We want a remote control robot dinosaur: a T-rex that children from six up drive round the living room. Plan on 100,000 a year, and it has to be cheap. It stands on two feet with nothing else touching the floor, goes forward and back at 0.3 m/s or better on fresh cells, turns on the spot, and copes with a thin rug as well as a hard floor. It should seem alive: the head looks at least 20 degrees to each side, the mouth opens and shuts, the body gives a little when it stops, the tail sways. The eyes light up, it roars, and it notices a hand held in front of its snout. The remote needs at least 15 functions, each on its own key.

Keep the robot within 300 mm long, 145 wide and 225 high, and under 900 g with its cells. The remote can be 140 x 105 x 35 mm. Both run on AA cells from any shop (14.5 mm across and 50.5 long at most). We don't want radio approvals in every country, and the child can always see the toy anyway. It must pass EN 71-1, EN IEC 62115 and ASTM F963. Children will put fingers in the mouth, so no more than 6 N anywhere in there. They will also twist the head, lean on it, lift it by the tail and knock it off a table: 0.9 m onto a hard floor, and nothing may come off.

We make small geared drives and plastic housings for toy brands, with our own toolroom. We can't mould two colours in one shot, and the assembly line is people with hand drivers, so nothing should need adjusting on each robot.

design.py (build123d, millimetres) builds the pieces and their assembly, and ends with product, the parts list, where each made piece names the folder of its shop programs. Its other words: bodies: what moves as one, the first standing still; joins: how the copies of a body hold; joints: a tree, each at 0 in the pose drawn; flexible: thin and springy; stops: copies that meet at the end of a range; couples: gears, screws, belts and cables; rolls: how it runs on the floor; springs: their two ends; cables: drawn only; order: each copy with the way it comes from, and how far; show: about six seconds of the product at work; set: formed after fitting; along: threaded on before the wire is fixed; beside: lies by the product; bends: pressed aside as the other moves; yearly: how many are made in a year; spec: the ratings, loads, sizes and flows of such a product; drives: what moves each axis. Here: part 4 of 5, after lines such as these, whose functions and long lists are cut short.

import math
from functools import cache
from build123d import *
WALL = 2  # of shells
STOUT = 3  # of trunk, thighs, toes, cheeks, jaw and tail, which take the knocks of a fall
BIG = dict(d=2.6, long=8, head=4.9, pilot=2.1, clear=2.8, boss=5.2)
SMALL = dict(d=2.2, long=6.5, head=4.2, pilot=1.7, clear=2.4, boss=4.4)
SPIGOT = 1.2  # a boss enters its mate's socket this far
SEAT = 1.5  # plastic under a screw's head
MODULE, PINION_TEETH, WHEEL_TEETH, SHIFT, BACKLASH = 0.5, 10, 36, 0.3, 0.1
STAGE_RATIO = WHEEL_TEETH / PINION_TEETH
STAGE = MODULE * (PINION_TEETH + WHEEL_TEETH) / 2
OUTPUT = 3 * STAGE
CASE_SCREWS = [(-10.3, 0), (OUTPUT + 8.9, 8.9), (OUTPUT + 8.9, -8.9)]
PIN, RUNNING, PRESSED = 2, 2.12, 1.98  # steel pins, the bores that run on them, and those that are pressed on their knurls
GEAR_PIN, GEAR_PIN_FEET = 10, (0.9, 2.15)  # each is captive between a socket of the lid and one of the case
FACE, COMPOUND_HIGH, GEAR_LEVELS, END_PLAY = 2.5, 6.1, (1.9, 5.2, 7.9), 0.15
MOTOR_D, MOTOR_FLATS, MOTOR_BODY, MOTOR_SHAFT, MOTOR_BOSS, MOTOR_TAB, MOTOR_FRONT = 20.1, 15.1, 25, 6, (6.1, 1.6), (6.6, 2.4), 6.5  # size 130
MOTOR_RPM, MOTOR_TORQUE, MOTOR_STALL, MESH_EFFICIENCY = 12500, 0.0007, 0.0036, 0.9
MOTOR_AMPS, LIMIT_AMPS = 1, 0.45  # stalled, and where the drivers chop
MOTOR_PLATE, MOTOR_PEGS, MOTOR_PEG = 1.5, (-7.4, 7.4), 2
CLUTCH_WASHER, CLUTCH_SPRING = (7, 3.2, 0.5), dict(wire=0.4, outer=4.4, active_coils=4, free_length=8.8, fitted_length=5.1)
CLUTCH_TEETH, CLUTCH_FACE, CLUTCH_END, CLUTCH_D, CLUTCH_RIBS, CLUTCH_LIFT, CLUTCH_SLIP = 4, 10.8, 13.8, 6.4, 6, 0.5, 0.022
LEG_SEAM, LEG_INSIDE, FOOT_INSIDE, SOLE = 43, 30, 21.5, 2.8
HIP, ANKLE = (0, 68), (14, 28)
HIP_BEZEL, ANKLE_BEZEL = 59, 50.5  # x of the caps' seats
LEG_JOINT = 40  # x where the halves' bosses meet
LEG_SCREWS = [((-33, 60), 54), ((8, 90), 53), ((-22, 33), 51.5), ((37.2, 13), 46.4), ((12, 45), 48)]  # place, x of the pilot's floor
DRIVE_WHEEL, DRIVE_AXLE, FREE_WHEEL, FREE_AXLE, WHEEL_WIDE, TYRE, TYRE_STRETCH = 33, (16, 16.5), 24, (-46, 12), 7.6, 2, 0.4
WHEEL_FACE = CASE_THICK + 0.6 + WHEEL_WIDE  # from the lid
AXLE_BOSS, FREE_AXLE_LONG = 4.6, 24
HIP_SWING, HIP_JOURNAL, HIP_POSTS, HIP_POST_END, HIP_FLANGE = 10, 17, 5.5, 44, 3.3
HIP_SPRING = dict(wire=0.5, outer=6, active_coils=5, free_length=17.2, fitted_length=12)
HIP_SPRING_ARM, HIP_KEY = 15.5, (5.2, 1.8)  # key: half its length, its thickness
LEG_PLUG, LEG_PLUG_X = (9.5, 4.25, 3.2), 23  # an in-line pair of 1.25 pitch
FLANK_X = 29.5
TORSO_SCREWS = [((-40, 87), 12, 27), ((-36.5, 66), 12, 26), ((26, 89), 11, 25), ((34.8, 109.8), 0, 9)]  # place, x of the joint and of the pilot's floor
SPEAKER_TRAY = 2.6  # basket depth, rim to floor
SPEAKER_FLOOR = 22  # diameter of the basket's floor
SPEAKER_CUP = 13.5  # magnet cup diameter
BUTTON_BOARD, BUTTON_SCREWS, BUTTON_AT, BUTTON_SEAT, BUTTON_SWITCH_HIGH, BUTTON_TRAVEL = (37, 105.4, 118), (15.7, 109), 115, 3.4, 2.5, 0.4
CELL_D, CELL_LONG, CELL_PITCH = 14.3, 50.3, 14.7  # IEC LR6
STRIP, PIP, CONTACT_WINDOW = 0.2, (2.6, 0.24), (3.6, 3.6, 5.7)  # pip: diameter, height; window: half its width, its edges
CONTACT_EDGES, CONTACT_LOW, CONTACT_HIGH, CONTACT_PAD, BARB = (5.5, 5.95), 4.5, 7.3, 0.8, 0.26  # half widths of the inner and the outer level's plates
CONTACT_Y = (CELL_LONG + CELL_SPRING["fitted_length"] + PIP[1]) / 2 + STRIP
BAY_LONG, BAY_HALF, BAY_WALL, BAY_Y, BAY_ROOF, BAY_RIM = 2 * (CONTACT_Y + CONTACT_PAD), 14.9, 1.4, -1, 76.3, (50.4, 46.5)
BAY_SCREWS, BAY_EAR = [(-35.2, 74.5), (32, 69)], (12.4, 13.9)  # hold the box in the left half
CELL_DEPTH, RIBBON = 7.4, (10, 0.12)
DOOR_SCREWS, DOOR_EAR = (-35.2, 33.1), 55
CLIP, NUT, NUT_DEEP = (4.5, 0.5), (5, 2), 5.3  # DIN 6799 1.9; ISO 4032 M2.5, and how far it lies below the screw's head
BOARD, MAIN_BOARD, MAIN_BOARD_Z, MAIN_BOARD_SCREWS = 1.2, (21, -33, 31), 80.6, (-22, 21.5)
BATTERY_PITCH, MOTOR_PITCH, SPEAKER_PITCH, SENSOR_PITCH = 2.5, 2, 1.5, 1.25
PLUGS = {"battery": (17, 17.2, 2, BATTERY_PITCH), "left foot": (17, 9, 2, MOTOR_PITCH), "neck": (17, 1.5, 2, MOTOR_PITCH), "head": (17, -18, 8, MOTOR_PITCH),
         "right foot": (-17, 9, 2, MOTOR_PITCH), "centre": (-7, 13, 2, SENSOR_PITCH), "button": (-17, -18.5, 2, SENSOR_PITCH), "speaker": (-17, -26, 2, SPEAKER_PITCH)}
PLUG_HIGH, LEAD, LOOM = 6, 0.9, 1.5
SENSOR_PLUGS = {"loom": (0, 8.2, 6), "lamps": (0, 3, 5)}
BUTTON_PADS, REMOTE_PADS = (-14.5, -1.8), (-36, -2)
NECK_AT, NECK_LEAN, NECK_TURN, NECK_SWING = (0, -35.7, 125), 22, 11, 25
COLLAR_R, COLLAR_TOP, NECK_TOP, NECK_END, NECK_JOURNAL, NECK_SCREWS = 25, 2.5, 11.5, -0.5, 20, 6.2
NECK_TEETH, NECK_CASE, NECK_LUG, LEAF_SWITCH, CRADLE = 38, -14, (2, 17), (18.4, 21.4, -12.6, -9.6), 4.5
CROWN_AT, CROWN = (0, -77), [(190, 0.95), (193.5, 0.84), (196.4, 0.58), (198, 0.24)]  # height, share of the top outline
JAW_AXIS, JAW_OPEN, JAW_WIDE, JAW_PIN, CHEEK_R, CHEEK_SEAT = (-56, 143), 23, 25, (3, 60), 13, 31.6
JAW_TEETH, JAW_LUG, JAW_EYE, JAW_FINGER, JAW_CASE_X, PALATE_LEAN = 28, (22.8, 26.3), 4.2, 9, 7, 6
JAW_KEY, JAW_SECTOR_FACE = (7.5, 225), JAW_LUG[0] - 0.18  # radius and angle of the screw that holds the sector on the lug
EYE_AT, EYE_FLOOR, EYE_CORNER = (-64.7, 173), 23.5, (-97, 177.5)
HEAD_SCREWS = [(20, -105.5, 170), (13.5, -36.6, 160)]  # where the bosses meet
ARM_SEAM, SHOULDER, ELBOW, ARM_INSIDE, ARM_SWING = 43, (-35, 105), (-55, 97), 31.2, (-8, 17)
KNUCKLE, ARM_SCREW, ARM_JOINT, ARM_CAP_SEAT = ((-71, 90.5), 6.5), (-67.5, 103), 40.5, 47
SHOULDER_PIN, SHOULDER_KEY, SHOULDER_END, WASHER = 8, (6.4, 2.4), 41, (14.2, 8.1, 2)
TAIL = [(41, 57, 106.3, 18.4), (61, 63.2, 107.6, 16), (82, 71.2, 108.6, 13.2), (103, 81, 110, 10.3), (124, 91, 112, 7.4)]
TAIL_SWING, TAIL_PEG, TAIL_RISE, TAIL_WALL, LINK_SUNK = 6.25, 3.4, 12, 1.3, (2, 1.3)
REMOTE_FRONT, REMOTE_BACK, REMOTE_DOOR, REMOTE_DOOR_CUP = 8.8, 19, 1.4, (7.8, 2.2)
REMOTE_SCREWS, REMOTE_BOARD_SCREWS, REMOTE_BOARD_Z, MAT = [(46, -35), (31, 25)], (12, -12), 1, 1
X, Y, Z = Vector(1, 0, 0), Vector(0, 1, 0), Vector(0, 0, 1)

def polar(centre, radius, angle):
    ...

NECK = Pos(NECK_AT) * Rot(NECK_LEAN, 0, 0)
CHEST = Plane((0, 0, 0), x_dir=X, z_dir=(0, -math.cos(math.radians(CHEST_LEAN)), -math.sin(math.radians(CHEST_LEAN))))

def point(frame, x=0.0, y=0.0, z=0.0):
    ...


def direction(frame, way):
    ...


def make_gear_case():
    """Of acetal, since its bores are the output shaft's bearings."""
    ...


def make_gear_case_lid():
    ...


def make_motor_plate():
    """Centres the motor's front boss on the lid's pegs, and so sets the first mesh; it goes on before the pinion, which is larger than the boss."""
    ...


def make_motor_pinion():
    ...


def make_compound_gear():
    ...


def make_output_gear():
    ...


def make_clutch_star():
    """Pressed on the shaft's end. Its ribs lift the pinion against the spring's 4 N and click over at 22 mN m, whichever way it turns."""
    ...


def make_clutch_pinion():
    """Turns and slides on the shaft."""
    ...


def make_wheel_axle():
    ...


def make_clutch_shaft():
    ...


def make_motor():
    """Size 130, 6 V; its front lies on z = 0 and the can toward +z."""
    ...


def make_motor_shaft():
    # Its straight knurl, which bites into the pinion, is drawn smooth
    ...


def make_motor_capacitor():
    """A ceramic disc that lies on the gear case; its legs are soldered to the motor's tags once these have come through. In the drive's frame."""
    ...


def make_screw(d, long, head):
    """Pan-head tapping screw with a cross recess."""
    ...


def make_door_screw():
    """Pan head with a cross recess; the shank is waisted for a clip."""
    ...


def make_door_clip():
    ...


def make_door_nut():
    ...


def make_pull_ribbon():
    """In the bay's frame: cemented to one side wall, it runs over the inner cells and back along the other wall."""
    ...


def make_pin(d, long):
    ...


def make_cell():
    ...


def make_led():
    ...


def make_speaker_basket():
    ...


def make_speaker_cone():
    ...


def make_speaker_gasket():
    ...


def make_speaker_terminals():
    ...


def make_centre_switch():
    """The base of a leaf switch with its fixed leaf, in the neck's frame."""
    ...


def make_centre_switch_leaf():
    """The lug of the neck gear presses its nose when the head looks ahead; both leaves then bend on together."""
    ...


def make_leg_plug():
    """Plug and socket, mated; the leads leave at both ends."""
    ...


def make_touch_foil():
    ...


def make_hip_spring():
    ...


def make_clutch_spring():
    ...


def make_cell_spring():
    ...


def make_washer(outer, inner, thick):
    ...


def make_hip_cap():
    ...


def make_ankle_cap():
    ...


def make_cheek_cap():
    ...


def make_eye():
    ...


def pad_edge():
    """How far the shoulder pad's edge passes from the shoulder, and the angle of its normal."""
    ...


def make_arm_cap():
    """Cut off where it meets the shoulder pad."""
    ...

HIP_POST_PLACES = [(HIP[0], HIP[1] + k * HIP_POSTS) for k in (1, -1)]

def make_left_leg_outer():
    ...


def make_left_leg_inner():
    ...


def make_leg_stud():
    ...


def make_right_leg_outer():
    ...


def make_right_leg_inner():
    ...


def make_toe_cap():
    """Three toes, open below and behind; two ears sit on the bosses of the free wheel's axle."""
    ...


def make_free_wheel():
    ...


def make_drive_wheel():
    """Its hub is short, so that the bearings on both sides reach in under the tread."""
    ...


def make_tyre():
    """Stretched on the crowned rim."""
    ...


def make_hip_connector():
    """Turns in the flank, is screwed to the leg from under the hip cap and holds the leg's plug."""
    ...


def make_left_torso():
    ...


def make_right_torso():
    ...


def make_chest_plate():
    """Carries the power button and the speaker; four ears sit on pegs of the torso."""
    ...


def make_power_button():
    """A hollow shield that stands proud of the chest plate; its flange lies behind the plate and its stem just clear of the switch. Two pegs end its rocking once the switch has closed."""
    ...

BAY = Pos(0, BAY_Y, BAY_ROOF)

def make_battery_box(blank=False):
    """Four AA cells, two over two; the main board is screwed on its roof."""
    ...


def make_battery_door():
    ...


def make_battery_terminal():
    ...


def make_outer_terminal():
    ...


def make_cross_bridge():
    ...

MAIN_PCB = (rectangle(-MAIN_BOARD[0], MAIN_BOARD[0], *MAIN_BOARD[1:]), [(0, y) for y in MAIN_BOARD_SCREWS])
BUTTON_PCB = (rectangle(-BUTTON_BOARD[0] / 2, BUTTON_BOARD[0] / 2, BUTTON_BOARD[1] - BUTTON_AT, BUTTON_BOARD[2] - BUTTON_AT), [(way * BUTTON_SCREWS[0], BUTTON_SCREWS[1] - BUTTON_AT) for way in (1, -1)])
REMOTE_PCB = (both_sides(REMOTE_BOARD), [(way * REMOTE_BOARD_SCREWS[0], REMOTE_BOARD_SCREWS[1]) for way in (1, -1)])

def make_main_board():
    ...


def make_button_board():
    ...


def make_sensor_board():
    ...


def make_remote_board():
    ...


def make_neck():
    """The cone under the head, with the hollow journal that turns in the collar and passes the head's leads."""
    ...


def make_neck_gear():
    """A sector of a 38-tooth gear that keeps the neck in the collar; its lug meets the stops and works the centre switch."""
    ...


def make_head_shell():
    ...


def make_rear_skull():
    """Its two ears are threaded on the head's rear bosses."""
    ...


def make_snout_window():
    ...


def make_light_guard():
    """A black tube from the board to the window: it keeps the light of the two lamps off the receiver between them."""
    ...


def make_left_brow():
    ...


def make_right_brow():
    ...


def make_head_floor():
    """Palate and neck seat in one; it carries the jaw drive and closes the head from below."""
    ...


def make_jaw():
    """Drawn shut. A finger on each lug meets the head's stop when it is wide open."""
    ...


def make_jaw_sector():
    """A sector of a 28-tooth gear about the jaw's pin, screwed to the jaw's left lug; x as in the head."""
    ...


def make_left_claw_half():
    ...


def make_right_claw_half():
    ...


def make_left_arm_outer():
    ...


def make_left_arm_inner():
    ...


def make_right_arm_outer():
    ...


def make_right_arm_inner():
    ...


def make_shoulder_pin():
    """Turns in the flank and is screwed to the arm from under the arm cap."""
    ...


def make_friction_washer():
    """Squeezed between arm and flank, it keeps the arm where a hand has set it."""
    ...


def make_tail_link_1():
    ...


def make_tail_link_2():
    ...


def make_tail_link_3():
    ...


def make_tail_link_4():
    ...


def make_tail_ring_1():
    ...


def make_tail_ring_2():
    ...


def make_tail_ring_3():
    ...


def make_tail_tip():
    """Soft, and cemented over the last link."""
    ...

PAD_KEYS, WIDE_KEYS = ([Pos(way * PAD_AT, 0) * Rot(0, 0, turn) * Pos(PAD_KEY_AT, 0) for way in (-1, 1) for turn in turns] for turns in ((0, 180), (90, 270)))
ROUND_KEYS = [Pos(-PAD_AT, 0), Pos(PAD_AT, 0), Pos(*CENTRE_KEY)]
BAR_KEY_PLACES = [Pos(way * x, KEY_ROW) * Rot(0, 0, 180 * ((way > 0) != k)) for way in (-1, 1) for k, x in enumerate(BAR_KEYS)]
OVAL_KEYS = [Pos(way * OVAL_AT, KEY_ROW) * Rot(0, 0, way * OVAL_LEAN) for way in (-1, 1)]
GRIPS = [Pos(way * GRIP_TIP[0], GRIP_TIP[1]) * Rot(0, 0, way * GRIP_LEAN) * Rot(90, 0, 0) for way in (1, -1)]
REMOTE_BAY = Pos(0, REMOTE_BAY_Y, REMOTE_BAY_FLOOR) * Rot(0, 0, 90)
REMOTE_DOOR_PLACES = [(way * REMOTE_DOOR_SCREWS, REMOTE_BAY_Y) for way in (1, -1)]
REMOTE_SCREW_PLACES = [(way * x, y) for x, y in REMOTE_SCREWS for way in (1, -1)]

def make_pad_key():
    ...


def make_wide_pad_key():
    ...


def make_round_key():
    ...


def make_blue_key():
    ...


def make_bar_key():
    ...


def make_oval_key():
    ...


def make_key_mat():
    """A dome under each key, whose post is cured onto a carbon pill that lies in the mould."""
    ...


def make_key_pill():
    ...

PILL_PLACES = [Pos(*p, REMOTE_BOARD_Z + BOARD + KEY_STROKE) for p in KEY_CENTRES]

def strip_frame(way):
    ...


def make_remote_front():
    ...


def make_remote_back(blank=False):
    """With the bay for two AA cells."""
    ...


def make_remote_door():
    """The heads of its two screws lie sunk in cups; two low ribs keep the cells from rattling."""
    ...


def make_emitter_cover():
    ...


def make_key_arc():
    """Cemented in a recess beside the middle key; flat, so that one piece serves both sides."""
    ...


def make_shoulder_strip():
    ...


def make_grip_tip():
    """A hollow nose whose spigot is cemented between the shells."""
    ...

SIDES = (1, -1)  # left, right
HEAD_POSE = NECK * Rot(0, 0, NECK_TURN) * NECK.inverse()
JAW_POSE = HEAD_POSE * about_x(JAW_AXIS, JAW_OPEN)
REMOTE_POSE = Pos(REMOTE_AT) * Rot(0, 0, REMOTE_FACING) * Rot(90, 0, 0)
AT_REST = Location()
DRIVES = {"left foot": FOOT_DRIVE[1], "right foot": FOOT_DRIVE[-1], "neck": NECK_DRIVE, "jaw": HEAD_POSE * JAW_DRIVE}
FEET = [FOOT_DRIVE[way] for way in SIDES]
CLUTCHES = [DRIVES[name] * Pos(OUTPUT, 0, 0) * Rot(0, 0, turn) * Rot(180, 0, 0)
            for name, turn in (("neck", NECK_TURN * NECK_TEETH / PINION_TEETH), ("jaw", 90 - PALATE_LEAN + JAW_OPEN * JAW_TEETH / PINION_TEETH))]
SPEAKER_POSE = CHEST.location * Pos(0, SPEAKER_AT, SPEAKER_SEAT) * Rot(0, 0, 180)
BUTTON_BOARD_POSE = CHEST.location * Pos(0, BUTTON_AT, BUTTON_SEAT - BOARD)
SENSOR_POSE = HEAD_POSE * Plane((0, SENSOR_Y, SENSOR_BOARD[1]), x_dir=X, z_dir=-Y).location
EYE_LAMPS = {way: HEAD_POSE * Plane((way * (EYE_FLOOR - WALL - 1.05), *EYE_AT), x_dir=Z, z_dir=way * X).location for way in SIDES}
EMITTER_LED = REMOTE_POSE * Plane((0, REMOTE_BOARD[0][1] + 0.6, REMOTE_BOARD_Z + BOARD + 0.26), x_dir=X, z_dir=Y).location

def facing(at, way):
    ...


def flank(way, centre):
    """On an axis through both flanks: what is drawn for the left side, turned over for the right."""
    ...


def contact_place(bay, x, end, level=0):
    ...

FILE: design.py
def cell_place(bay, way, level):
    """The cells of a column point the same way, so that an inner cell's nub comes out past a flat plate."""
    return bay * Pos(way * CELL_PITCH / 2, way * (CONTACT_Y - STRIP - PIP[1] - CELL_LONG), -CELL_DEPTH - level * CELL_PITCH) * Rot(-90 * way, 0, 0)


LAYERS = [(BAY, 0), (BAY, 1), (REMOTE_POSE * REMOTE_BAY, 0)]  # of two cells each
DOOR_SEATS = [*((Pos(0, y, DOOR_EAR - SEAT), SEAT) for y in DOOR_SCREWS), *((REMOTE_POSE * Pos(*p, REMOTE_DOOR_CUP[1] - REMOTE_BACK), REMOTE_DOOR) for p in REMOTE_DOOR_PLACES)]
SMALL_SCREWS = {
    **{name: [frame * facing((*p, 0), -Z) for p in CASE_SCREWS] for name, frame in DRIVES.items()},
    "left arm": [facing((ARM_JOINT - SPIGOT - SEAT, *ARM_SCREW), -X)],
    "right arm": [facing((SPIGOT + SEAT - ARM_JOINT, *ARM_SCREW), X)],
    "neck top": [HEAD_POSE * NECK * Pos(way * NECK_SCREWS, 0, NECK_TOP + WALL) for way in SIDES],
    "neck gear": [HEAD_POSE * NECK * facing((way * NECK_SCREWS, 0, NECK_END - WALL), -Z) for way in SIDES],
    "head": [HEAD_POSE * facing((way * x, y, z - SPIGOT - SEAT), -Z) for x, y, z in HEAD_SCREWS for way in SIDES],
    "jaw sector": [JAW_POSE * facing((JAW_SECTOR_FACE + SEAT + 0.2, *polar(JAW_AXIS, *JAW_KEY)), X)],
    "main board": [Pos(*p, MAIN_BOARD_Z + BOARD) for p in MAIN_PCB[1]],
    "button board": [BUTTON_BOARD_POSE * facing((*p, 0), -Z) for p in BUTTON_PCB[1]],
    "battery box": [facing((BAY_EAR[0], *p), -X) for p in BAY_SCREWS],
    "remote board": [REMOTE_POSE * facing((*p, REMOTE_BOARD_Z), -Z) for p in REMOTE_PCB[1]],
    "remote": [REMOTE_POSE * facing((*p, -SPIGOT - SEAT), -Z) for p in REMOTE_SCREW_PLACES]}
BIG_SCREWS = {
    **{f"{name} leg": [facing((way * (LEG_JOINT - SPIGOT - SEAT), *p), -way * X) for p, _ in LEG_SCREWS] for name, way in zip(("left", "right"), SIDES)},
    **{f"{name} hip": [facing((way * (HIP_POST_END + SEAT), *p), way * X) for p in HIP_POST_PLACES] for name, way in zip(("left", "right"), SIDES)},
    **{f"{name} shoulder": [facing((way * (SHOULDER_END + SEAT), *SHOULDER), way * X)] for name, way in zip(("left", "right"), SIDES)},
    "torso": [facing((x - SPIGOT - SEAT, *p), -X) for p, x, _ in TORSO_SCREWS]}

if __name__ == "__main__":
    case, lid, motor, motor_shaft, pinion = make_gear_case(), make_gear_case_lid(), make_motor(), make_motor_shaft(), make_motor_pinion()
    compound, output, gear_pin, axle, clutch_shaft = make_compound_gear(), make_output_gear(), make_pin(PIN, GEAR_PIN), make_wheel_axle(), make_clutch_shaft()
    capacitor, motor_plate, clutch_washer, clutch_spring = make_motor_capacitor(), make_motor_plate(), make_washer(*CLUTCH_WASHER), make_clutch_spring()
    star, clutch, drive_wheel, tyre, free_wheel = make_clutch_star(), make_clutch_pinion(), make_drive_wheel(), make_tyre(), make_free_wheel()
    free_axle, toe_cap, connector, hip_spring, shoulder_pin = make_pin(PIN, FREE_AXLE_LONG), make_toe_cap(), make_hip_connector(), make_hip_spring(), make_shoulder_pin()
    washer, left_claw, right_claw, led, cell = make_friction_washer(), make_left_claw_half(), make_right_claw_half(), make_led(), make_cell()
    hip_cap, ankle_cap, arm_cap, cheek_cap, eye = make_hip_cap(), make_ankle_cap(), make_arm_cap(), make_cheek_cap(), make_eye()
    terminal, outer_terminal, cross_bridge, cell_spring = make_battery_terminal(), make_outer_terminal(), make_cross_bridge(), make_cell_spring()
    door_screw, door_clip, door_nut = make_door_screw(), make_door_clip(), make_door_nut()
    pad_key, round_key, bar_key, oval_key = make_pad_key(), make_round_key(), make_bar_key(), make_oval_key()
    wide_key, pill, leg_stud = make_wide_pad_key(), make_key_pill(), make_leg_stud()
    key_arc, strip, grip_tip, leg_plug = make_key_arc(), make_shoulder_strip(), make_grip_tip(), make_leg_plug()
    small_screw, big_screw = (make_screw(s["d"], s["long"], s["head"]) for s in (SMALL, BIG))
    remote_bay = REMOTE_POSE * REMOTE_BAY
    assembly = Compound(children=[
        Location() * make_left_torso(),  # Left torso-1
        Location() * make_right_torso(),  # Right torso-1
        Location() * make_chest_plate(),  # Chest plate-1
        Location() * make_power_button(),  # Power button-1
        BUTTON_BOARD_POSE * make_button_board(),  # Button board-1
        SPEAKER_POSE * make_speaker_basket(),  # Speaker basket-1
        SPEAKER_POSE * make_speaker_cone(),  # Speaker cone-1
        SPEAKER_POSE * make_speaker_gasket(),  # Speaker gasket-1
        SPEAKER_POSE * make_speaker_terminals(),  # Speaker terminals-1
        Location() * make_battery_box(),  # Battery box-1
        Location() * make_battery_door(),  # Battery door-1
        Pos(0, 0, MAIN_BOARD_Z) * make_main_board(),  # Main board-1
        NECK * make_centre_switch(),  # Centre switch-1
        NECK * make_centre_switch_leaf(),  # Centre switch leaf-1
        *[contact_place(bay, way * CELL_PITCH / 2, end) * terminal for bay, end in ((BAY, 1), (BAY, -1), (remote_bay, 1)) for way in SIDES],  # Battery terminal
        *[contact_place(BAY, way * CELL_PITCH / 2, 1, 1) * outer_terminal for way in SIDES],  # Outer terminal
        *[contact_place(bay, 0, -1, level) * cross_bridge for bay, level in LAYERS[1:]],  # Cross bridge
        *[contact_place(bay, way * CELL_PITCH / 2, -way, level) * Pos(0, 0, STRIP) * cell_spring for bay, level in LAYERS for way in SIDES],  # Cell spring
        *[cell_place(bay, way, level) * cell for bay, level in LAYERS for way in SIDES],  # Cell
        BAY * make_pull_ribbon(),  # Pull ribbon-1
        *[seat * Rot(180, 0, 0) * door_screw for seat, _ in DOOR_SEATS],  # Door screw
        *[seat * Pos(0, 0, door + 0.1) * door_clip for seat, door in DOOR_SEATS],  # Door clip
        *[seat * Pos(0, 0, NUT_DEEP) * door_nut for seat, _ in DOOR_SEATS],  # Door nut
        *[frame * case for frame in DRIVES.values()],  # Gear case
        *[frame * lid for frame in DRIVES.values()],  # Gear case lid
        *[frame * Pos(0, 0, MOTOR_FRONT) * motor for frame in DRIVES.values()],  # Motor
        *[frame * Pos(0, 0, MOTOR_FRONT) * motor_shaft for frame in DRIVES.values()],  # Motor shaft
        *[frame * capacitor for frame in DRIVES.values()],  # Motor capacitor
        *[frame * Pos(0, 0, MOTOR_FRONT - MOTOR_PLATE) * motor_plate for frame in DRIVES.values()],  # Motor plate
        *[frame * Pos(0, 0, GEAR_LEVELS[0] - 0.25) * pinion for frame in DRIVES.values()],  # Motor pinion
        *[frame * Pos(k * STAGE, 0, GEAR_LEVELS[k - 1]) * compound for frame in DRIVES.values() for k in (1, 2)],  # Compound gear
        *[frame * Pos(k * STAGE, 0, GEAR_PIN_FEET[k - 1]) * gear_pin for frame in DRIVES.values() for k in (1, 2)],  # Gear pin
        *[frame * Pos(OUTPUT, 0, GEAR_LEVELS[2]) * output for frame in DRIVES.values()],  # Output gear
        *[frame * clutch_shaft for frame in CLUTCHES],  # Clutch shaft
        *[frame * clutch_washer for frame in CLUTCHES],  # Clutch washer
        *[frame * Pos(0, 0, CLUTCH_WASHER[2]) * clutch_spring for frame in CLUTCHES],  # Clutch spring
        *[frame * star for frame in CLUTCHES],  # Clutch star
        *[frame * clutch for frame in CLUTCHES],  # Clutch pinion
        Location() * make_left_leg_outer(),  # Left leg outer-1
        Location() * make_left_leg_inner(),  # Left leg inner-1
        Location() * make_right_leg_outer(),  # Right leg outer-1
        Location() * make_right_leg_inner(),  # Right leg inner-1
        *[Pos(way * LEG_SEAM, 0, 0) * toe_cap for way in SIDES],  # Toe cap
        *[frame * Pos(OUTPUT, 0, 0) * axle for frame in FEET],  # Wheel axle
        *[frame * Pos(OUTPUT, 0, WHEEL_FACE - WHEEL_WIDE) * drive_wheel for frame in FEET],  # Drive wheel
        *[frame * Pos(OUTPUT, 0, WHEEL_FACE - WHEEL_WIDE) * tyre for frame in FEET],  # Tyre
        *[facing((way * LEG_SEAM - WHEEL_WIDE / 2, *FREE_AXLE), X) * free_wheel for way in SIDES],  # Free wheel
        *[facing((way * LEG_SEAM - FREE_AXLE_LONG / 2, *FREE_AXLE), X) * free_axle for way in SIDES],  # Free axle
        *[flank(way, HIP) * connector for way in SIDES],  # Hip connector
        *[flank(way, HIP) * Pos(LEG_PLUG_X, 0, 0) * leg_plug for way in SIDES],  # Leg plug
        *[Pos(way * (FLANK_X - STOUT / 2), HIP[0] - HIP_SPRING_ARM, HIP[1] - HIP_SPRING["fitted_length"] / 2) * hip_spring for way in SIDES],  # Hip spring
        *[facing((way * (FOOT_INSIDE - 0.4), *LEG_SCREWS[2][0]), -way * X) * leg_stud for way in SIDES],  # Leg stud
        *[facing((way * HIP_BEZEL, *HIP), way * X) * hip_cap for way in SIDES],  # Hip cap
        *[facing((way * ANKLE_BEZEL, *ANKLE), way * X) * ankle_cap for way in SIDES],  # Ankle cap
        Location() * make_left_arm_outer(),  # Left arm outer-1
        Location() * make_left_arm_inner(),  # Left arm inner-1
        Location() * make_right_arm_outer(),  # Right arm outer-1
        Location() * make_right_arm_inner(),  # Right arm inner-1
        *[Pos(way * ARM_SEAM, 0, 0) * left_claw for way in SIDES],  # Left claw half
        *[Pos(way * ARM_SEAM, 0, 0) * right_claw for way in SIDES],  # Right claw half
        *[flank(way, SHOULDER) * shoulder_pin for way in SIDES],  # Shoulder pin
        *[facing((way * (FLANK_X + ARM_INSIDE - WASHER[2]) / 2, *SHOULDER), way * X) * washer for way in SIDES],  # Friction washer
        *[Plane((way * ARM_CAP_SEAT, *SHOULDER), x_dir=(0, *polar((0, 0), 1, pad_edge()[1])), z_dir=way * X).location * arm_cap for way in SIDES],  # Arm cap
        HEAD_POSE * NECK * make_neck(),  # Neck-1
        HEAD_POSE * NECK * make_neck_gear(),  # Neck gear-1
        HEAD_POSE * make_head_shell(),  # Head shell-1
        HEAD_POSE * make_rear_skull(),  # Rear skull-1
        HEAD_POSE * make_head_floor(),  # Head floor-1
        HEAD_POSE * make_left_brow(),  # Left brow-1
        HEAD_POSE * make_right_brow(),  # Right brow-1
        HEAD_POSE * make_snout_window(),  # Snout window-1
        SENSOR_POSE * make_sensor_board(),  # Sensor board-1
        HEAD_POSE * make_light_guard(),  # Light guard-1
        HEAD_POSE * Pos(*CROWN_AT, CROWN[-1][0] - WALL - 0.1) * make_touch_foil(),  # Touch foil-1
        *[HEAD_POSE * facing((way * EYE_FLOOR, *EYE_AT), way * X) * eye for way in SIDES],  # Eye
        *[place * led for place in EYE_LAMPS.values()],  # Eye lamp
        *[HEAD_POSE * facing((way * CHEEK_SEAT, *JAW_AXIS), way * X) * cheek_cap for way in SIDES],  # Cheek cap
        HEAD_POSE * facing((-JAW_PIN[1] / 2, *JAW_AXIS), X) * make_pin(*JAW_PIN),  # Jaw pin-1
        JAW_POSE * make_jaw(),  # Jaw-1
        JAW_POSE * Pos(0, *JAW_AXIS) * make_jaw_sector(),  # Jaw sector-1
        Location() * make_tail_link_1(),  # Tail link 1-1
        Location() * make_tail_link_2(),  # Tail link 2-1
        Location() * make_tail_link_3(),  # Tail link 3-1
        Location() * make_tail_link_4(),  # Tail link 4-1
        Location() * make_tail_ring_1(),  # Tail ring 1-1
        Location() * make_tail_ring_2(),  # Tail ring 2-1
        Location() * make_tail_ring_3(),  # Tail ring 3-1
        Location() * make_tail_tip(),  # Tail tip-1
        REMOTE_POSE * make_remote_front(),  # Remote front-1
        REMOTE_POSE * make_remote_back(),  # Remote back-1
        REMOTE_POSE * make_remote_door(),  # Remote door-1
        REMOTE_POSE * Pos(0, 0, REMOTE_BOARD_Z) * make_remote_board(),  # Remote board-1
        REMOTE_POSE * make_key_mat(),  # Key mat-1
        *[REMOTE_POSE * place * pill for place in PILL_PLACES],  # Key pill
        *[REMOTE_POSE * place * pad_key for place in PAD_KEYS],  # Pad key
        *[REMOTE_POSE * place * wide_key for place in WIDE_KEYS],  # Wide pad key
        *[REMOTE_POSE * place * round_key for place in ROUND_KEYS[:2]],  # Round key
        REMOTE_POSE * ROUND_KEYS[2] * make_blue_key(),  # Blue key-1
        *[REMOTE_POSE * place * bar_key for place in BAR_KEY_PLACES],  # Bar key
        *[REMOTE_POSE * place * oval_key for place in OVAL_KEYS],  # Oval key
        *[REMOTE_POSE * Pos(0, 0, REMOTE_FRONT) * Rot(0, turn, 0) * key_arc for turn in (0, 180)],  # Key arc
        *[REMOTE_POSE * strip_frame(-way) * strip for way in SIDES],  # Shoulder strip
        *[REMOTE_POSE * grip * grip_tip for grip in GRIPS],  # Grip tip
        REMOTE_POSE * make_emitter_cover(),  # Emitter cover-1
        EMITTER_LED * led,  # Emitter-1
        *[place * small_screw for places in SMALL_SCREWS.values() for place in places],  # Small screw
        *[place * big_screw for places in BIG_SCREWS.values() for place in places],  # Big screw
    ])


# ---- The product

WHITE, GREY, BLUE, NATURAL = "#f4f4f6 plastic", "#4d575c plastic", "#0f6fd0 plastic", "#f0ecdc plastic"
MOULDED = [
    ("ABS", WHITE, ["Left torso", "Right torso", "Chest plate", "Power button", "Battery box", "Battery door", "Left leg outer", "Left leg inner", "Right leg outer",
                    "Right leg inner", "Leg stud", "Left arm outer", "Left arm inner", "Right arm outer", "Right arm inner", "Neck", "Head shell", "Rear skull", "Head floor", "Left brow", "Right brow",
                    "Jaw", "Tail link 1", "Tail link 2", "Tail link 3", "Tail link 4", "Remote front", "Remote back", "Remote door"]),
    ("ABS", GREY, ["Toe cap", "Left claw half", "Right claw half", "Tail ring 1", "Tail ring 2", "Tail ring 3"]),
    ("ABS", "#77787a plastic", ["Pad key", "Wide pad key", "Round key", "Bar key", "Oval key"]),
    ("PC", BLUE, ["Hip cap", "Ankle cap", "Arm cap", "Cheek cap", "Key arc", "Shoulder strip", "Grip tip", "Emitter cover"]),
    ("PC", "#0b3f7e plastic", ["Eye", "Snout window"]),
    ("acetal (POM)", NATURAL, ["Gear case", "Gear case lid", "Motor plate", "Motor pinion", "Compound gear", "Output gear", "Clutch star", "Clutch pinion", "Neck gear", "Jaw sector", "Drive wheel", "Free wheel",
                               "Hip connector", "Shoulder pin"]),
    ("ABS", "black plastic", ["Light guard"]), ("ABS", BLUE, ["Blue key"]), ("TPE", GREY, ["Tail tip"]), ("rubber NR", "#c8c8c4 plastic", ["Tyre"]), ("silicone", "#d8d8d8 plastic", ["Key mat"])]
STAKED = ("Battery box", "Remote back")  # over the doors' nuts
MOTOR = f"small brushed DC motor 130, 6 V, {MOTOR_RPM} rpm, {MOTOR_AMPS} A stalled, ordered with a knurled shaft {MOTOR_SHAFT} long"
SPEAKER_NAME = "small loudspeaker 28 x 5, 8 ohm, 0.5 W"
LEAF_SWITCH_NAME = "leaf switch, normally open, 12 V 0.1 A"


def made(name, material, finish, **more):
    return {"folder": name.lower().replace(" ", "_"), "material": material, "finish": finish, **more}


def screws(*groups):
    """The names of the screws of those groups."""
    names = []
    for piece, table in (("Small screw", SMALL_SCREWS), ("Big screw", BIG_SCREWS)):
        owners = [group for group, places in table.items() for _ in places]
        names += [f"{piece}-{k}" for k, owner in enumerate(owners, 1) if owner in groups]
    return names


def numbered(piece, *numbers):
    return [f"{piece}-{k}" for k in numbers]


def put(copies, way=None, travel=40):
    step = {"put": [copies] if isinstance(copies, str) else copies}
    return step if way is None else {**step, "from": way, "travel": travel}


def hinge(name, on, at, axis, **more):
    return {"name": name, "type": "hinge", "on": on, "moves": name, "at": at, "axis": axis, **more}


CARRIERS = {"left foot": "left hip", "right foot": "right hip", "neck": "torso", "jaw": "neck"}
OUTPUTS = {"left foot": "left wheel", "right foot": "right wheel", "neck": "neck clutch", "jaw": "jaw clutch"}
HANDS = [("left", "Left", 1, 1), ("right", "Right", 2, -1)]
HEAD_X, HEAD_Z, NECK_UP = direction(HEAD_POSE, X), direction(HEAD_POSE, Z), direction(NECK, Z)
KEYS_OUT = direction(REMOTE_POSE, Z)
PILLS = numbered("Key pill", *range(1, len(PILL_PLACES) + 1))
SPRUNG = ["Battery terminal-3", "Battery terminal-2", "Cross bridge-1", "Outer terminal-2", "Cross bridge-2", "Battery terminal-6"]  # the plate under each cell's spring
SPRUNG_WAYS = [direction(bay, way * Y) for bay, _ in LAYERS for way in SIDES]
TAIL_WAY = Vector(0, 1, math.tan(math.radians(TAIL_RISE))).normalized()

bodies = {
    "torso": ["Left torso-1"],
    "chest button": ["Power button-1"],
    "neck": ["Neck-1", "Neck gear-1", "Head shell-1", "Rear skull-1", "Head floor-1", "Left brow-1", "Right brow-1", "Snout window-1", "Sensor board-1", "Light guard-1", "Touch foil-1", "Jaw pin-1",
             *numbered("Eye", 1, 2), *numbered("Eye lamp", 1, 2), *numbered("Cheek cap", 1, 2), *screws("neck top", "neck gear", "head")],
    "jaw": ["Jaw-1", "Jaw sector-1", *screws("jaw sector")],
    **{f"tail {k}": [f"Tail link {k}-1", f"Tail ring {k}-1" if k < 4 else "Tail tip-1"] for k in (1, 2, 3, 4)}}

joints = [
    hinge("neck", "torso", NECK_AT, NECK_UP, range=[-NECK_SWING - NECK_TURN, NECK_SWING - NECK_TURN]),
    hinge("jaw", "neck", point(HEAD_POSE, 0, *JAW_AXIS), HEAD_X, range=[-JAW_OPEN, JAW_WIDE - JAW_OPEN]),
    # Nothing drives the tail: its links swing by their own inertia as the robot turns
    *(hinge(f"tail {k}", f"tail {k - 1}" if k > 1 else "torso", (0, TAIL[k - 1][0], 85), Z, range=[-TAIL_SWING, TAIL_SWING], holds_by="load") for k in (1, 2, 3, 4)),
    # A finger presses the chest button, and the dome of the switch on the button board brings it back
    {"name": "chest button", "type": "slide", "on": "torso", "moves": "chest button", "at": point(BUTTON_BOARD_POSE, 0, 0, 6), "axis": -CHEST.z_dir, "range": [0, BUTTON_TRAVEL], "holds_by": "hand"}]
stops = [{"joint": f"tail {k}", "at": way * TAIL_SWING, "between": [f"Tail link {k}-1", f"Tail link {k - 1}-1" if k > 1 else ("Right torso-1" if way > 0 else "Left torso-1")]}
         for k in (1, 2, 3, 4) for way in SIDES]
stops += [{"joint": "chest button", "at": end, "between": ["Power button-1", copy]} for end, copy in ((0, "Chest plate-1"), (BUTTON_TRAVEL, "Button board-1"))]
stops.append({"joint": "jaw", "at": JAW_WIDE - JAW_OPEN, "between": ["Jaw-1", "Head shell-1"]})
joins = [["Speaker gasket-1", "Chest plate-1", "glue"], ["Tail tip-1", "Tail link 4-1", "glue"],
         *([f"Tail ring {k}-1", f"Tail link {k}-1", "glue"] for k in (1, 2, 3)),
         *([copy, "Head shell-1", "glue"] for copy in ("Left brow-1", "Right brow-1", "Snout window-1", "Touch foil-1", *(f"{piece}-{k}" for piece in ("Eye", "Eye lamp", "Cheek cap") for k in (1, 2)))),
         *([copy, "Battery box-1", "snap"] for copy in (*numbered("Battery terminal", 1, 2, 3, 4), *numbered("Outer terminal", 1, 2), "Cross bridge-1")),
         *([copy, "Remote back-1", "snap"] for copy in (*numbered("Battery terminal", 5, 6), "Cross bridge-2")),
         *([f"Cell spring-{k}", plate, "solder"] for k, plate in enumerate(SPRUNG, 1)), ["Pull ribbon-1", "Battery box-1", "glue"],
         *(["Battery box-1" if k < 3 else "Remote back-1", f"Door nut-{k}", "stake"] for k in (1, 2, 3, 4)),
         *([f"Door clip-{k}", f"Door screw-{k}", "snap"] for k in (1, 2, 3, 4)),
         *([f"{piece}-{k}", "Remote front-1", "glue"] for piece in ("Key arc", "Shoulder strip", "Grip tip") for k in (1, 2)),
         ["Emitter cover-1", "Remote front-1", "glue"], ["Emitter-1", "Remote board-1", "solder"], ["Light guard-1", "Sensor board-1", "glue"],
         *([pill, "Key mat-1", "overmould"] for pill in PILLS)]
couples = [{"follows": "neck clutch", "drive": "neck", "ratio": NECK_TEETH / PINION_TEETH, "between": ["Clutch pinion-1", "Neck gear-1"]},
           {"follows": "jaw clutch", "drive": "jaw", "ratio": JAW_TEETH / PINION_TEETH, "between": ["Clutch pinion-2", "Jaw sector-1"]}]
springs, limb_steps, drive_steps, last_steps, half_steps = [], [], [], [], {}

for name, Name, k, way in HANDS:
    out = way * X
    bodies[f"{name} hip"] = [f"{Name} leg outer-1", f"{Name} leg inner-1", *(f"{piece}-{k}" for piece in ("Toe cap", "Free axle", "Hip connector", "Leg plug", "Hip cap", "Ankle cap", "Leg stud")), *screws(f"{name} leg", f"{name} hip")]
    bodies[f"{name} free wheel"] = [f"Free wheel-{k}"]
    bodies[f"{name} shoulder"] = [f"{Name} arm outer-1", f"{Name} arm inner-1", *(f"{piece}-{k}" for piece in ("Left claw half", "Right claw half", "Shoulder pin", "Arm cap", "Friction washer")),
                                  *screws(f"{name} arm", f"{name} shoulder")]
    # In use the feet stay on the floor: the springs' 0.12 N m just bear the torso's 0.11, so that it nods forward when the robot brakes or backs off
    # An arm is set by hand; its upper stop keeps the claw below the open jaw wherever the head looks.
    joints += [hinge(f"{name} hip", "torso", (way * FLANK_X, *HIP), X, range=[-HIP_SWING, HIP_SWING], lifted=True),
               hinge(f"{name} free wheel", f"{name} hip", (way * LEG_SEAM, *FREE_AXLE), X),
               hinge(f"{name} shoulder", "torso", (way * FLANK_X, *SHOULDER), X, range=list(ARM_SWING), holds_by=[f"Friction washer-{k}", f"{Name} torso-1"])]
    stops += [{"joint": f"{name} hip", "at": end, "between": [f"{Name} leg inner-1", f"{Name} torso-1"]} for end in (-HIP_SWING, HIP_SWING)]
    stops += [{"joint": f"{name} shoulder", "at": end, "between": [f"{Name} arm inner-1", f"{Name} torso-1"]} for end in ARM_SWING]
    ends = [(way * (FLANK_X - STOUT / 2), HIP[0] - HIP_SPRING_ARM, HIP[1] + end * HIP_SPRING["fitted_length"] / 2) for end in (-1, 1)]
    springs.append({"copy": f"Hip spring-{k}", "from": ["torso", ends[0]], "to": [f"{name} hip", ends[1]], "window": True})
    # The caps are cemented so that no child gets them off; a repair breaks the one over the screws and fits a new one.
    # A tyre is stretched on its rim
    joins += [[f"Hip cap-{k}", f"{Name} leg outer-1", "glue"], [f"Ankle cap-{k}", f"{Name} leg outer-1", "glue"], [f"Arm cap-{k}", f"{Name} arm outer-1", "glue"],
              [f"Leg stud-{k}", f"{Name} leg inner-1", "glue"],
              [f"Left claw half-{k}", f"Right claw half-{k}", "glue"], [f"Tyre-{k}", f"Drive wheel-{k}", "press"]]
    claws = [f"Right claw half-{k}", f"Left claw half-{k}"][::way]
    limb_steps += [
        {"group": f"{name} leg", "steps": [put(f"{Name} leg inner-1"), put(f"@{name} foot drive", out), put(f"Toe cap-{k}", out, 50), put(f"Free wheel-{k}", -Z, 30), put(f"Free axle-{k}", out, 45),
                                           put(f"{Name} leg outer-1", out), put(screws(f"{name} leg"), -out, 30), put(f"Ankle cap-{k}", out, 15), put(f"Leg stud-{k}", -out, 10)]},
        {"group": f"{name} arm", "steps": [put(f"{Name} arm inner-1"), put(claws[0], out, 20), put(claws[1], out, 20), put(f"{Name} arm outer-1", out, 20), put(screws(f"{name} arm"), -out, 20)]}]
    half_steps[name] = [put(f"{Name} torso-1"), put(f"Shoulder pin-{k}", -out), put(f"Friction washer-{k}", out, 20), put(f"@{name} arm", out, 30), put(screws(f"{name} shoulder"), out, 25),
                        put(f"Arm cap-{k}", out, 15), put(f"Hip connector-{k}", -out), put(f"Hip spring-{k}", out, 15)]  # the spring clocks the connector and keeps it in
    last_steps += [put(f"Leg plug-{k}", out, 25), put(f"@{name} leg", out), put(screws(f"{name} hip"), out, 30), put(f"Hip cap-{k}", out, 15)]

for k, (name, frame) in enumerate(DRIVES.items(), 1):
    up, first, second = direction(frame, Z), f"Compound gear-{2 * k - 1}", f"Compound gear-{2 * k}"
    pins, foot = numbered("Gear pin", 2 * k - 1, 2 * k), k < 3
    shaft = f"Wheel axle-{k}" if foot else f"Clutch shaft-{k - 2}"
    on_shaft = [f"Drive wheel-{k}", f"Tyre-{k}"] if foot else [f"Clutch {part}-{k - 2}" for part in ("washer", "spring", "pinion", "star")]
    bodies[CARRIERS[name]] += [f"Gear case-{k}", f"Gear case lid-{k}", f"Motor-{k}", f"Motor plate-{k}", f"Motor capacitor-{k}", *pins, *screws(name)]
    # A clutch's pinion turns with its star only up to CLUTCH_SLIP
    train = {OUTPUTS[name]: [f"Output gear-{k}", shaft, *on_shaft], f"{name} gear 2": [second], f"{name} gear 1": [first], f"{name} rotor": [f"Motor pinion-{k}", f"Motor shaft-{k}"]}
    bodies.update(train)
    axis = X if foot else up
    joints += [hinge(body, CARRIERS[name], point(frame, (3 - n) * STAGE, 0, 6), axis) for n, body in enumerate(train)]
    couples += [{"follows": b, "drive": a, "ratio": -STAGE_RATIO, "between": [train[b][0], train[a][0]]} for a, b in zip(train, list(train)[1:])]
    joins += [[f"Motor pinion-{k}", f"Motor shaft-{k}", "press"], [f"Output gear-{k}", shaft, "press"], [f"Motor capacitor-{k}", f"Motor-{k}", "solder"],
              [on_shaft[0 if foot else -1], shaft, "press"]]
    drive_steps += [
        {"group": f"{name} output", "steps": [put(shaft), put(f"Output gear-{k}", up, 25)]},
        {"group": f"{name} drive", "steps": [put(f"Gear case-{k}"), put([f"Motor-{k}", f"Motor shaft-{k}"], -up), put(f"Motor plate-{k}", -up, 15), put(f"Motor pinion-{k}", -up, 15),
                                             put(f"@{name} output", -up, 30), put(second, -up, 30), put(first, -up, 15), put(pins, -up, 20), put(f"Gear case lid-{k}", -up, 25),
                                             put(screws(name), -up, 15), *(put(copy, up if foot else -up, 25) for copy in on_shaft), put(f"Motor capacitor-{k}", up, 10)]}]

order = [
    *drive_steps, *limb_steps,
    {"group": "sensor", "steps": [put("Sensor board-1"), put("Light guard-1", direction(SENSOR_POSE, Z), 10)]},
    {"group": "skull", "steps": [put("Head shell-1"), put("Snout window-1", HEAD_Z, 20), put("Eye lamp-1", -HEAD_X, 10), put("Eye lamp-2", HEAD_X, 10), put("Touch foil-1", -HEAD_Z, 75),
                                 put("@sensor", -HEAD_Z, 60), put("Rear skull-1", -HEAD_Z, 50), put("Eye-1", HEAD_X, 20), put("Eye-2", -HEAD_X, 20), put(["Left brow-1", "Right brow-1"], HEAD_Z, 35)]},
    {"group": "jaw", "steps": [put("Jaw-1"), put("Jaw sector-1", -HEAD_X, 10), put(screws("jaw sector"), HEAD_X, 15)]},
    {"group": "head", "steps": [put("Head floor-1"), put("Neck-1", -NECK_UP, 20), put(screws("neck top"), NECK_UP, 20), put("@jaw drive", HEAD_Z), put("@skull", HEAD_Z, 60),
                                put(screws("head"), -HEAD_Z, 55), put("@jaw", -HEAD_Z, 50), put("Jaw pin-1", HEAD_X, 70), put("Cheek cap-1", HEAD_X, 15), put("Cheek cap-2", -HEAD_X, 15),
                                put("Neck gear-1", -NECK_UP, 20), put(screws("neck gear"), -NECK_UP, 20)]},
    *({"group": f"tail piece {k}", "steps": [put(f"Tail ring {k}-1"), put(f"Tail link {k + 1}-1", -TAIL_WAY)]} for k in (1, 2, 3)),
    {"group": "tail", "steps": [put("Tail link 1-1"), *(put(f"@tail piece {k}", TAIL_WAY, 25) for k in (1, 2, 3)), put("Tail tip-1", TAIL_WAY, 25)]},
    {"group": "chest", "steps": [put("Chest plate-1"), put("Power button-1", -CHEST.z_dir, 20), put([f"Speaker {part}-1" for part in ("basket", "cone", "gasket", "terminals")], -CHEST.z_dir, 20),
                                 put("Button board-1", -CHEST.z_dir, 20), put(screws("button board"), -CHEST.z_dir, 20)]},
    *({"group": f"contact {k}", "steps": [put(plate), put(f"Cell spring-{k}", way, 10)]} for k, (plate, way) in enumerate(zip(SPRUNG, SPRUNG_WAYS), 1)),
    {"group": "battery bay", "steps": [put("Battery box-1"), put(numbered("Door nut", 1, 2), Z, 25), put(numbered("Battery terminal", 1, 4), -Z), *(put(f"@contact {k}", -Z) for k in (1, 2, 3, 4)),
                                       put("Outer terminal-1", -Z), put("Pull ribbon-1", -Z), put("Main board-1", Z, 15), put(screws("main board"), Z, 15)]},
    *({"group": group, "steps": [put(door), put(numbered("Door screw", *numbers), -up, 15), *(put(f"Door clip-{k}", -direction(DOOR_SEATS[k - 1][0], X), 6) for k in numbers)]}
      for group, door, numbers, up in (("door", "Battery door-1", (1, 2), Z), ("remote door", "Remote door-1", (3, 4), KEYS_OUT))),
    {"group": "right half", "steps": half_steps["right"]},
    # The left half lies on its flank in a nest, which also bears head and tail until the right half is on; the neck's gear rolls into mesh.
    *half_steps["left"], put("@battery bay", -X, 60), put(screws("battery box"), -X, 40), put("@neck drive", -X), put(["Centre switch-1", "Centre switch leaf-1"], -X, 20),
    put("@head", -X, 80), {"put": ["@chest"], "path": [-1.8 * X, 40 * CHEST.z_dir]}, put("@tail", -X), put("@right half", -X, 60), put(screws("torso"), -X, 55),
    *last_steps, put(numbered("Cell", 1, 2), -Z, 45), put(numbered("Cell", 3, 4), -Z, 45), put("@door", -Z, 25),
    {"group": "remote back", "steps": [put("Remote back-1"), put(numbered("Door nut", 3, 4), KEYS_OUT, 20), put("Battery terminal-5", -KEYS_OUT, 25), *(put(f"@contact {k}", -KEYS_OUT, 25) for k in (5, 6))]},
    {"group": "keypad", "steps": [put("Key mat-1"), put(PILLS, -KEYS_OUT, 5)]},
    {"group": "remote board", "steps": [put("Remote board-1"), put("Emitter-1", KEYS_OUT, 10)]},
    {"group": "remote", "steps": [put("Remote front-1"), put("Emitter cover-1", -KEYS_OUT, 20), put([*numbered("Key arc", 1, 2)], KEYS_OUT, 10),
                                  put(numbered("Pad key", 1, 2, 3, 4), -KEYS_OUT, 20), put(numbered("Wide pad key", 1, 2, 3, 4), -KEYS_OUT, 20), put([*numbered("Round key", 1, 2), "Blue key-1"], -KEYS_OUT, 20),
                                  put(numbered("Bar key", 1, 2, 3, 4), -KEYS_OUT, 20), put(numbered("Oval key", 1, 2), -KEYS_OUT, 20),
                                  put("@keypad", -KEYS_OUT, 15), put("@remote board", -KEYS_OUT, 15), put(screws("remote board"), -KEYS_OUT, 15),
                                  put([*numbered("Shoulder strip", 1, 2), *numbered("Grip tip", 1, 2)], -KEYS_OUT, 20), put("@remote back", -KEYS_OUT, 25), put(screws("remote"), -KEYS_OUT, 30),
                                  put(numbered("Cell", 5, 6), -KEYS_OUT, 25), put("@remote door", -KEYS_OUT, 15)]},
    put("@remote", Z, 100)]


def geared(name, number, ratio, stages, limit=1.0):
    """What the motor gives at a joint; its driver's current limit and a slip clutch limit it."""
    gain = ratio * MESH_EFFICIENCY ** stages
    return {"joint": name, "by": [f"Motor-{number}", f"Motor shaft-{number}"], "rated": round(min(MOTOR_TORQUE * gain, limit), 3), "peak": round(min(MOTOR_STALL * LIMIT_AMPS / MOTOR_AMPS * gain, limit), 3),
            "speed": round(0.75 * MOTOR_RPM * 6 / ratio), "brake": False}


drives = [geared("left wheel", 1, STAGE_RATIO ** 3, 3), geared("right wheel", 2, STAGE_RATIO ** 3, 3),
          *(geared(name, number, STAGE_RATIO ** 3 * teeth / PINION_TEETH, 4, CLUTCH_SLIP * teeth / PINION_TEETH) for name, number, teeth in (("neck", 3, NECK_TEETH), ("jaw", 4, JAW_TEETH)))]


def on(body, frame, *points):
    return [(body, point(frame, *p)) for p in points]


def cable(route, finish, d=LEAD):
    """A lead through the points of its route."""
    spots = [spot for _, spot in route]
    ways = [((b - p).normalized() if b != p else Vector()) + ((p - a).normalized() if a != p else Vector()) for a, p, b in zip([spots[0], *spots], spots, [*spots[1:], spots[-1]])]
    return {"d": d, "finish": f"{finish} plastic", "through": [[body, spot, way.normalized()] for (body, spot), way in zip(route, ways)]}


def twin(route):
    """Both leads of a part; route(k) gives the way of the red (k = 1) and of the black one (k = -1)."""
    return [cable(route(1), "red"), cable(route(-1), "black")]


def plug(name, k=0):
    x, y, _, pitch = PLUGS[name]
    return on("torso", Pos(x, y + k * pitch / 2, MAIN_BOARD_Z + BOARD), (0, 0, 0), (0, 0, PLUG_HIGH + 1))


def sensor_plug(name, pin=0.0):
    x, y, _ = SENSOR_PLUGS[name]
    return on("neck", SENSOR_POSE * Pos(x + pin * SENSOR_PITCH, y, BOARD), (0, 0, 0), (0, 0, 4.6))


def motor_tag(name, k):
    return on(CARRIERS[name], DRIVES[name], (0, k * MOTOR_TAB[0], MOTOR_FRONT + MOTOR_BODY + MOTOR_TAB[1] - 0.4))


def inner_tag(way, end):
    return on("torso", BAY * Pos(way * CELL_PITCH / 2), (0, end * (CONTACT_Y + 2.6), 2.7), (0, end * CONTACT_Y, 2.5))


def outer_tag(way):
    """Through the notch in the end wall."""
    low = CONTACT_HIGH + 1 - CELL_DEPTH - CELL_PITCH
    return on("torso", BAY * Pos(way * CELL_PITCH / 2), (0, CONTACT_Y + 6, low + 4.5), (0, CONTACT_Y + 3, low + 0.6), (0, CONTACT_Y, low))


def battery_route(k):
    """From the main board's plug over its rear edge."""
    x = k * CELL_PITCH / 2
    return [*plug("battery", k), *on("torso", AT_REST, (14, 17 + k, 91.5), (10.5, 18.5 + k, 87), (x, 23, 84.4), (x, 32, 83.6), (x, 33.4, 80))]


def hip_route(name, way, k):
    """From the main board to the leg's plug."""
    sided, y = lambda *points: [(way * x, y, z) for x, y, z in points], k * SENSOR_PITCH / 2
    return [*plug(f"{name} foot", k), *on("torso", AT_REST, *sided((20.5, 8 + k, 92), (23.6, 7 + k, 88), (23, 6 + k, 81.4), (19.4, 4 + k, 75))),
            *on(f"{name} hip", AT_REST, *sided((LEG_PLUG_X - 3, y, HIP[1] + 0.6), (LEG_PLUG_X, y, HIP[1])))]


def foot_route(name, way, k):
    """From the leg's plug to the motor."""
    sided, y, x = lambda *points: [(way * x, y, z) for x, y, z in points], k * SENSOR_PITCH / 2, LEG_PLUG_X + LEG_PLUG[0]
    return [*on(f"{name} hip", AT_REST, *sided((x, y, HIP[1]), (x + 2.4, y, HIP[1]), (40, -6, 67 + 0.6 * k), (43 + 0.6 * k, -15, 56), (47 + 0.6 * k, -15, 42), (49, -13 - 0.6 * k, 31),
                                               (53, -12.6 - 0.6 * k, 27.4), (57, -13 - 0.6 * k, 24.6))), *motor_tag(f"{name} foot", way * k)]


def neck_route(pin, x, y):
    """From the head's plug up through the neck."""
    return [*plug("head", pin), *on("torso", NECK, (17, y + 2 + x, -22), (13, y + 1.5 + x, -12.5)), *on("neck", HEAD_POSE * NECK, (3 + x, y + 1, -9), (x, y + 0.5, -3), (x, y, NECK_TOP + 3))]


# Rails: 6 V from four AA cells (1.3 A running, 1.8 A at most, since the drivers chop each motor at 0.45 A) through a 1.5 A resettable fuse and two MOSFETs, one against a reversed pack
# and one as the main switch: the chest button turns it on, and the controller holds it until the button is pressed again. 3.3 V (0.5 A) from a low-dropout regulator on the main
# board, which holds it down to 3.5 V; 3 V from the remote's two cells. Two yellow links put the robot's cells in series.
# Left and right foot motor: the first DRV8847, two leads through each hip, parted by the leg's plug; the controller reads their shunts and switches a stalled one off.
# Neck and jaw motor: the second DRV8847, pulsed to about 40%, two leads each, the jaw's through the neck.
# Speaker: the amplifier. Centre switch and chest button: inputs of the controller, two leads each.
# Two looms of three cores pass the neck to the sensor board: ground, 3.3 V and the receiver; infrared lamps, touch foil and eye lamps.
cables = [
    cable([*battery_route(1), *outer_tag(1)], "red"), cable([*battery_route(-1), *inner_tag(-1, 1)], "black"),
    cable([*inner_tag(1, -1)[::-1], *inner_tag(-1, -1)], "yellow"),
    cable([*inner_tag(1, 1)[::-1], *on("torso", BAY, (4, BAY_LONG / 2 + 4, -0.6), (-4, BAY_LONG / 2 + 4, -4)), *outer_tag(-1)], "yellow"),
    *(lead for route in (hip_route, foot_route) for name, _, _, way in HANDS for lead in twin(lambda k: route(name, way, k))),
    *twin(lambda k: [*plug("neck", k), *on("torso", AT_REST, (14.4, 1.5 + k, 91), (11.6, 1.5 + k, 87.5), (8, k, 85.2)), *motor_tag("neck", k)]),
    *twin(lambda k: [*plug("centre", k), *on("torso", AT_REST, (-9, 12 + k, 94), (-14.5, 2, 97 + k)),
                     *on("torso", NECK, (-16 + k, 19, -26), (-15 + k, 20, -20), (-14 + k, 24, -16), (-11, 24, -12.2 - 0.5 * k), (k, 24, -11.8 - 0.5 * k), (k, LEAF_SWITCH[1], -11.2))]),
    *twin(lambda k: [*plug("button", k), *on("torso", AT_REST, (-15 + k, -27, 93), (-14.5 + k, -34.2, 85.6), (-14.5 + k, -39.5, 80.8), (-14.5 + k, -46.5, 84), (-14.5 + k, -50.5, 93)),
                     *on("torso", BUTTON_BOARD_POSE * Pos(BUTTON_PADS[0] + k * 1.3, BUTTON_PADS[1]), (0, -1.6, -2.6), (0, 0, 0))]),
    *twin(lambda k: [*plug("speaker", k), *on("torso", AT_REST, (-13 + k, -29, 90.5), (-9 + k, -34.2, 85), (-5 + k, -39.5, 80.6), (-1 + k, -46.5, 81.5)),
                     *on("torso", SPEAKER_POSE * Pos(-0.1 * SPEAKER_CUP * k, -(SPEAKER_FLOOR + SPEAKER_CUP) / 4, -SPEAKER_TRAY - 1.3), (0, 0, -3), (0, 0, 0))]),
    *(cable([*neck_route(-2 + 3 * k, 0.9 * k, 2.6), *on("neck", HEAD_POSE, (6 + k, -39, 152), (10 + k, -44, 170), (10 + k, -60, 178), (13, -88, 177 + k), (15.4, -102, 174.8 + k), (15, -110.5, 174.6 + k),
                                                     (7, -115.6, 174.4 + k)), *sensor_plug("loom", -1.5 * k)[::-1]], "grey", LOOM) for k in (1, -1)),
    *twin(lambda k: [*neck_route(6 + k, 0.6 * k, 4.4), *on("neck", HEAD_POSE, (-6 + 0.6 * k, -39, 152), (-9 + 0.6 * k, -44, 170), (-10 + 0.6 * k, -60, 178), (-14, -80, 178 + 0.5 * k),
                                                            (-21, -91, 175.2 + 0.5 * k)), *motor_tag("jaw", k)]),
    *(lead for way in SIDES for lead in twin(lambda k: [*sensor_plug("lamps", way * (1.5 + k / 2)), *on("neck", HEAD_POSE, (way * 9, -116, 168.5 + 0.5 * k), (way * 14.4, -111, 171.5 + 0.5 * k),
                                                        (way * 14.2, -101, 174.5 + 0.5 * k), (way * 10.5, -92, 177.6 + 0.5 * k), (way * 10, -74, 176.5 + 0.5 * k)),
                                                        *on("neck", EYE_LAMPS[way], (1.25 * k, 0, -7), (1.25 * k, 0, -3.8))])),
    cable([*sensor_plug("lamps"), *on("neck", HEAD_POSE, (10, -115.4, 171), (16.4, -109, 172.5), (16, -98, 179), (5, -86, 190), (*CROWN_AT, CROWN[-1][0] - WALL - 0.1))], "yellow"),
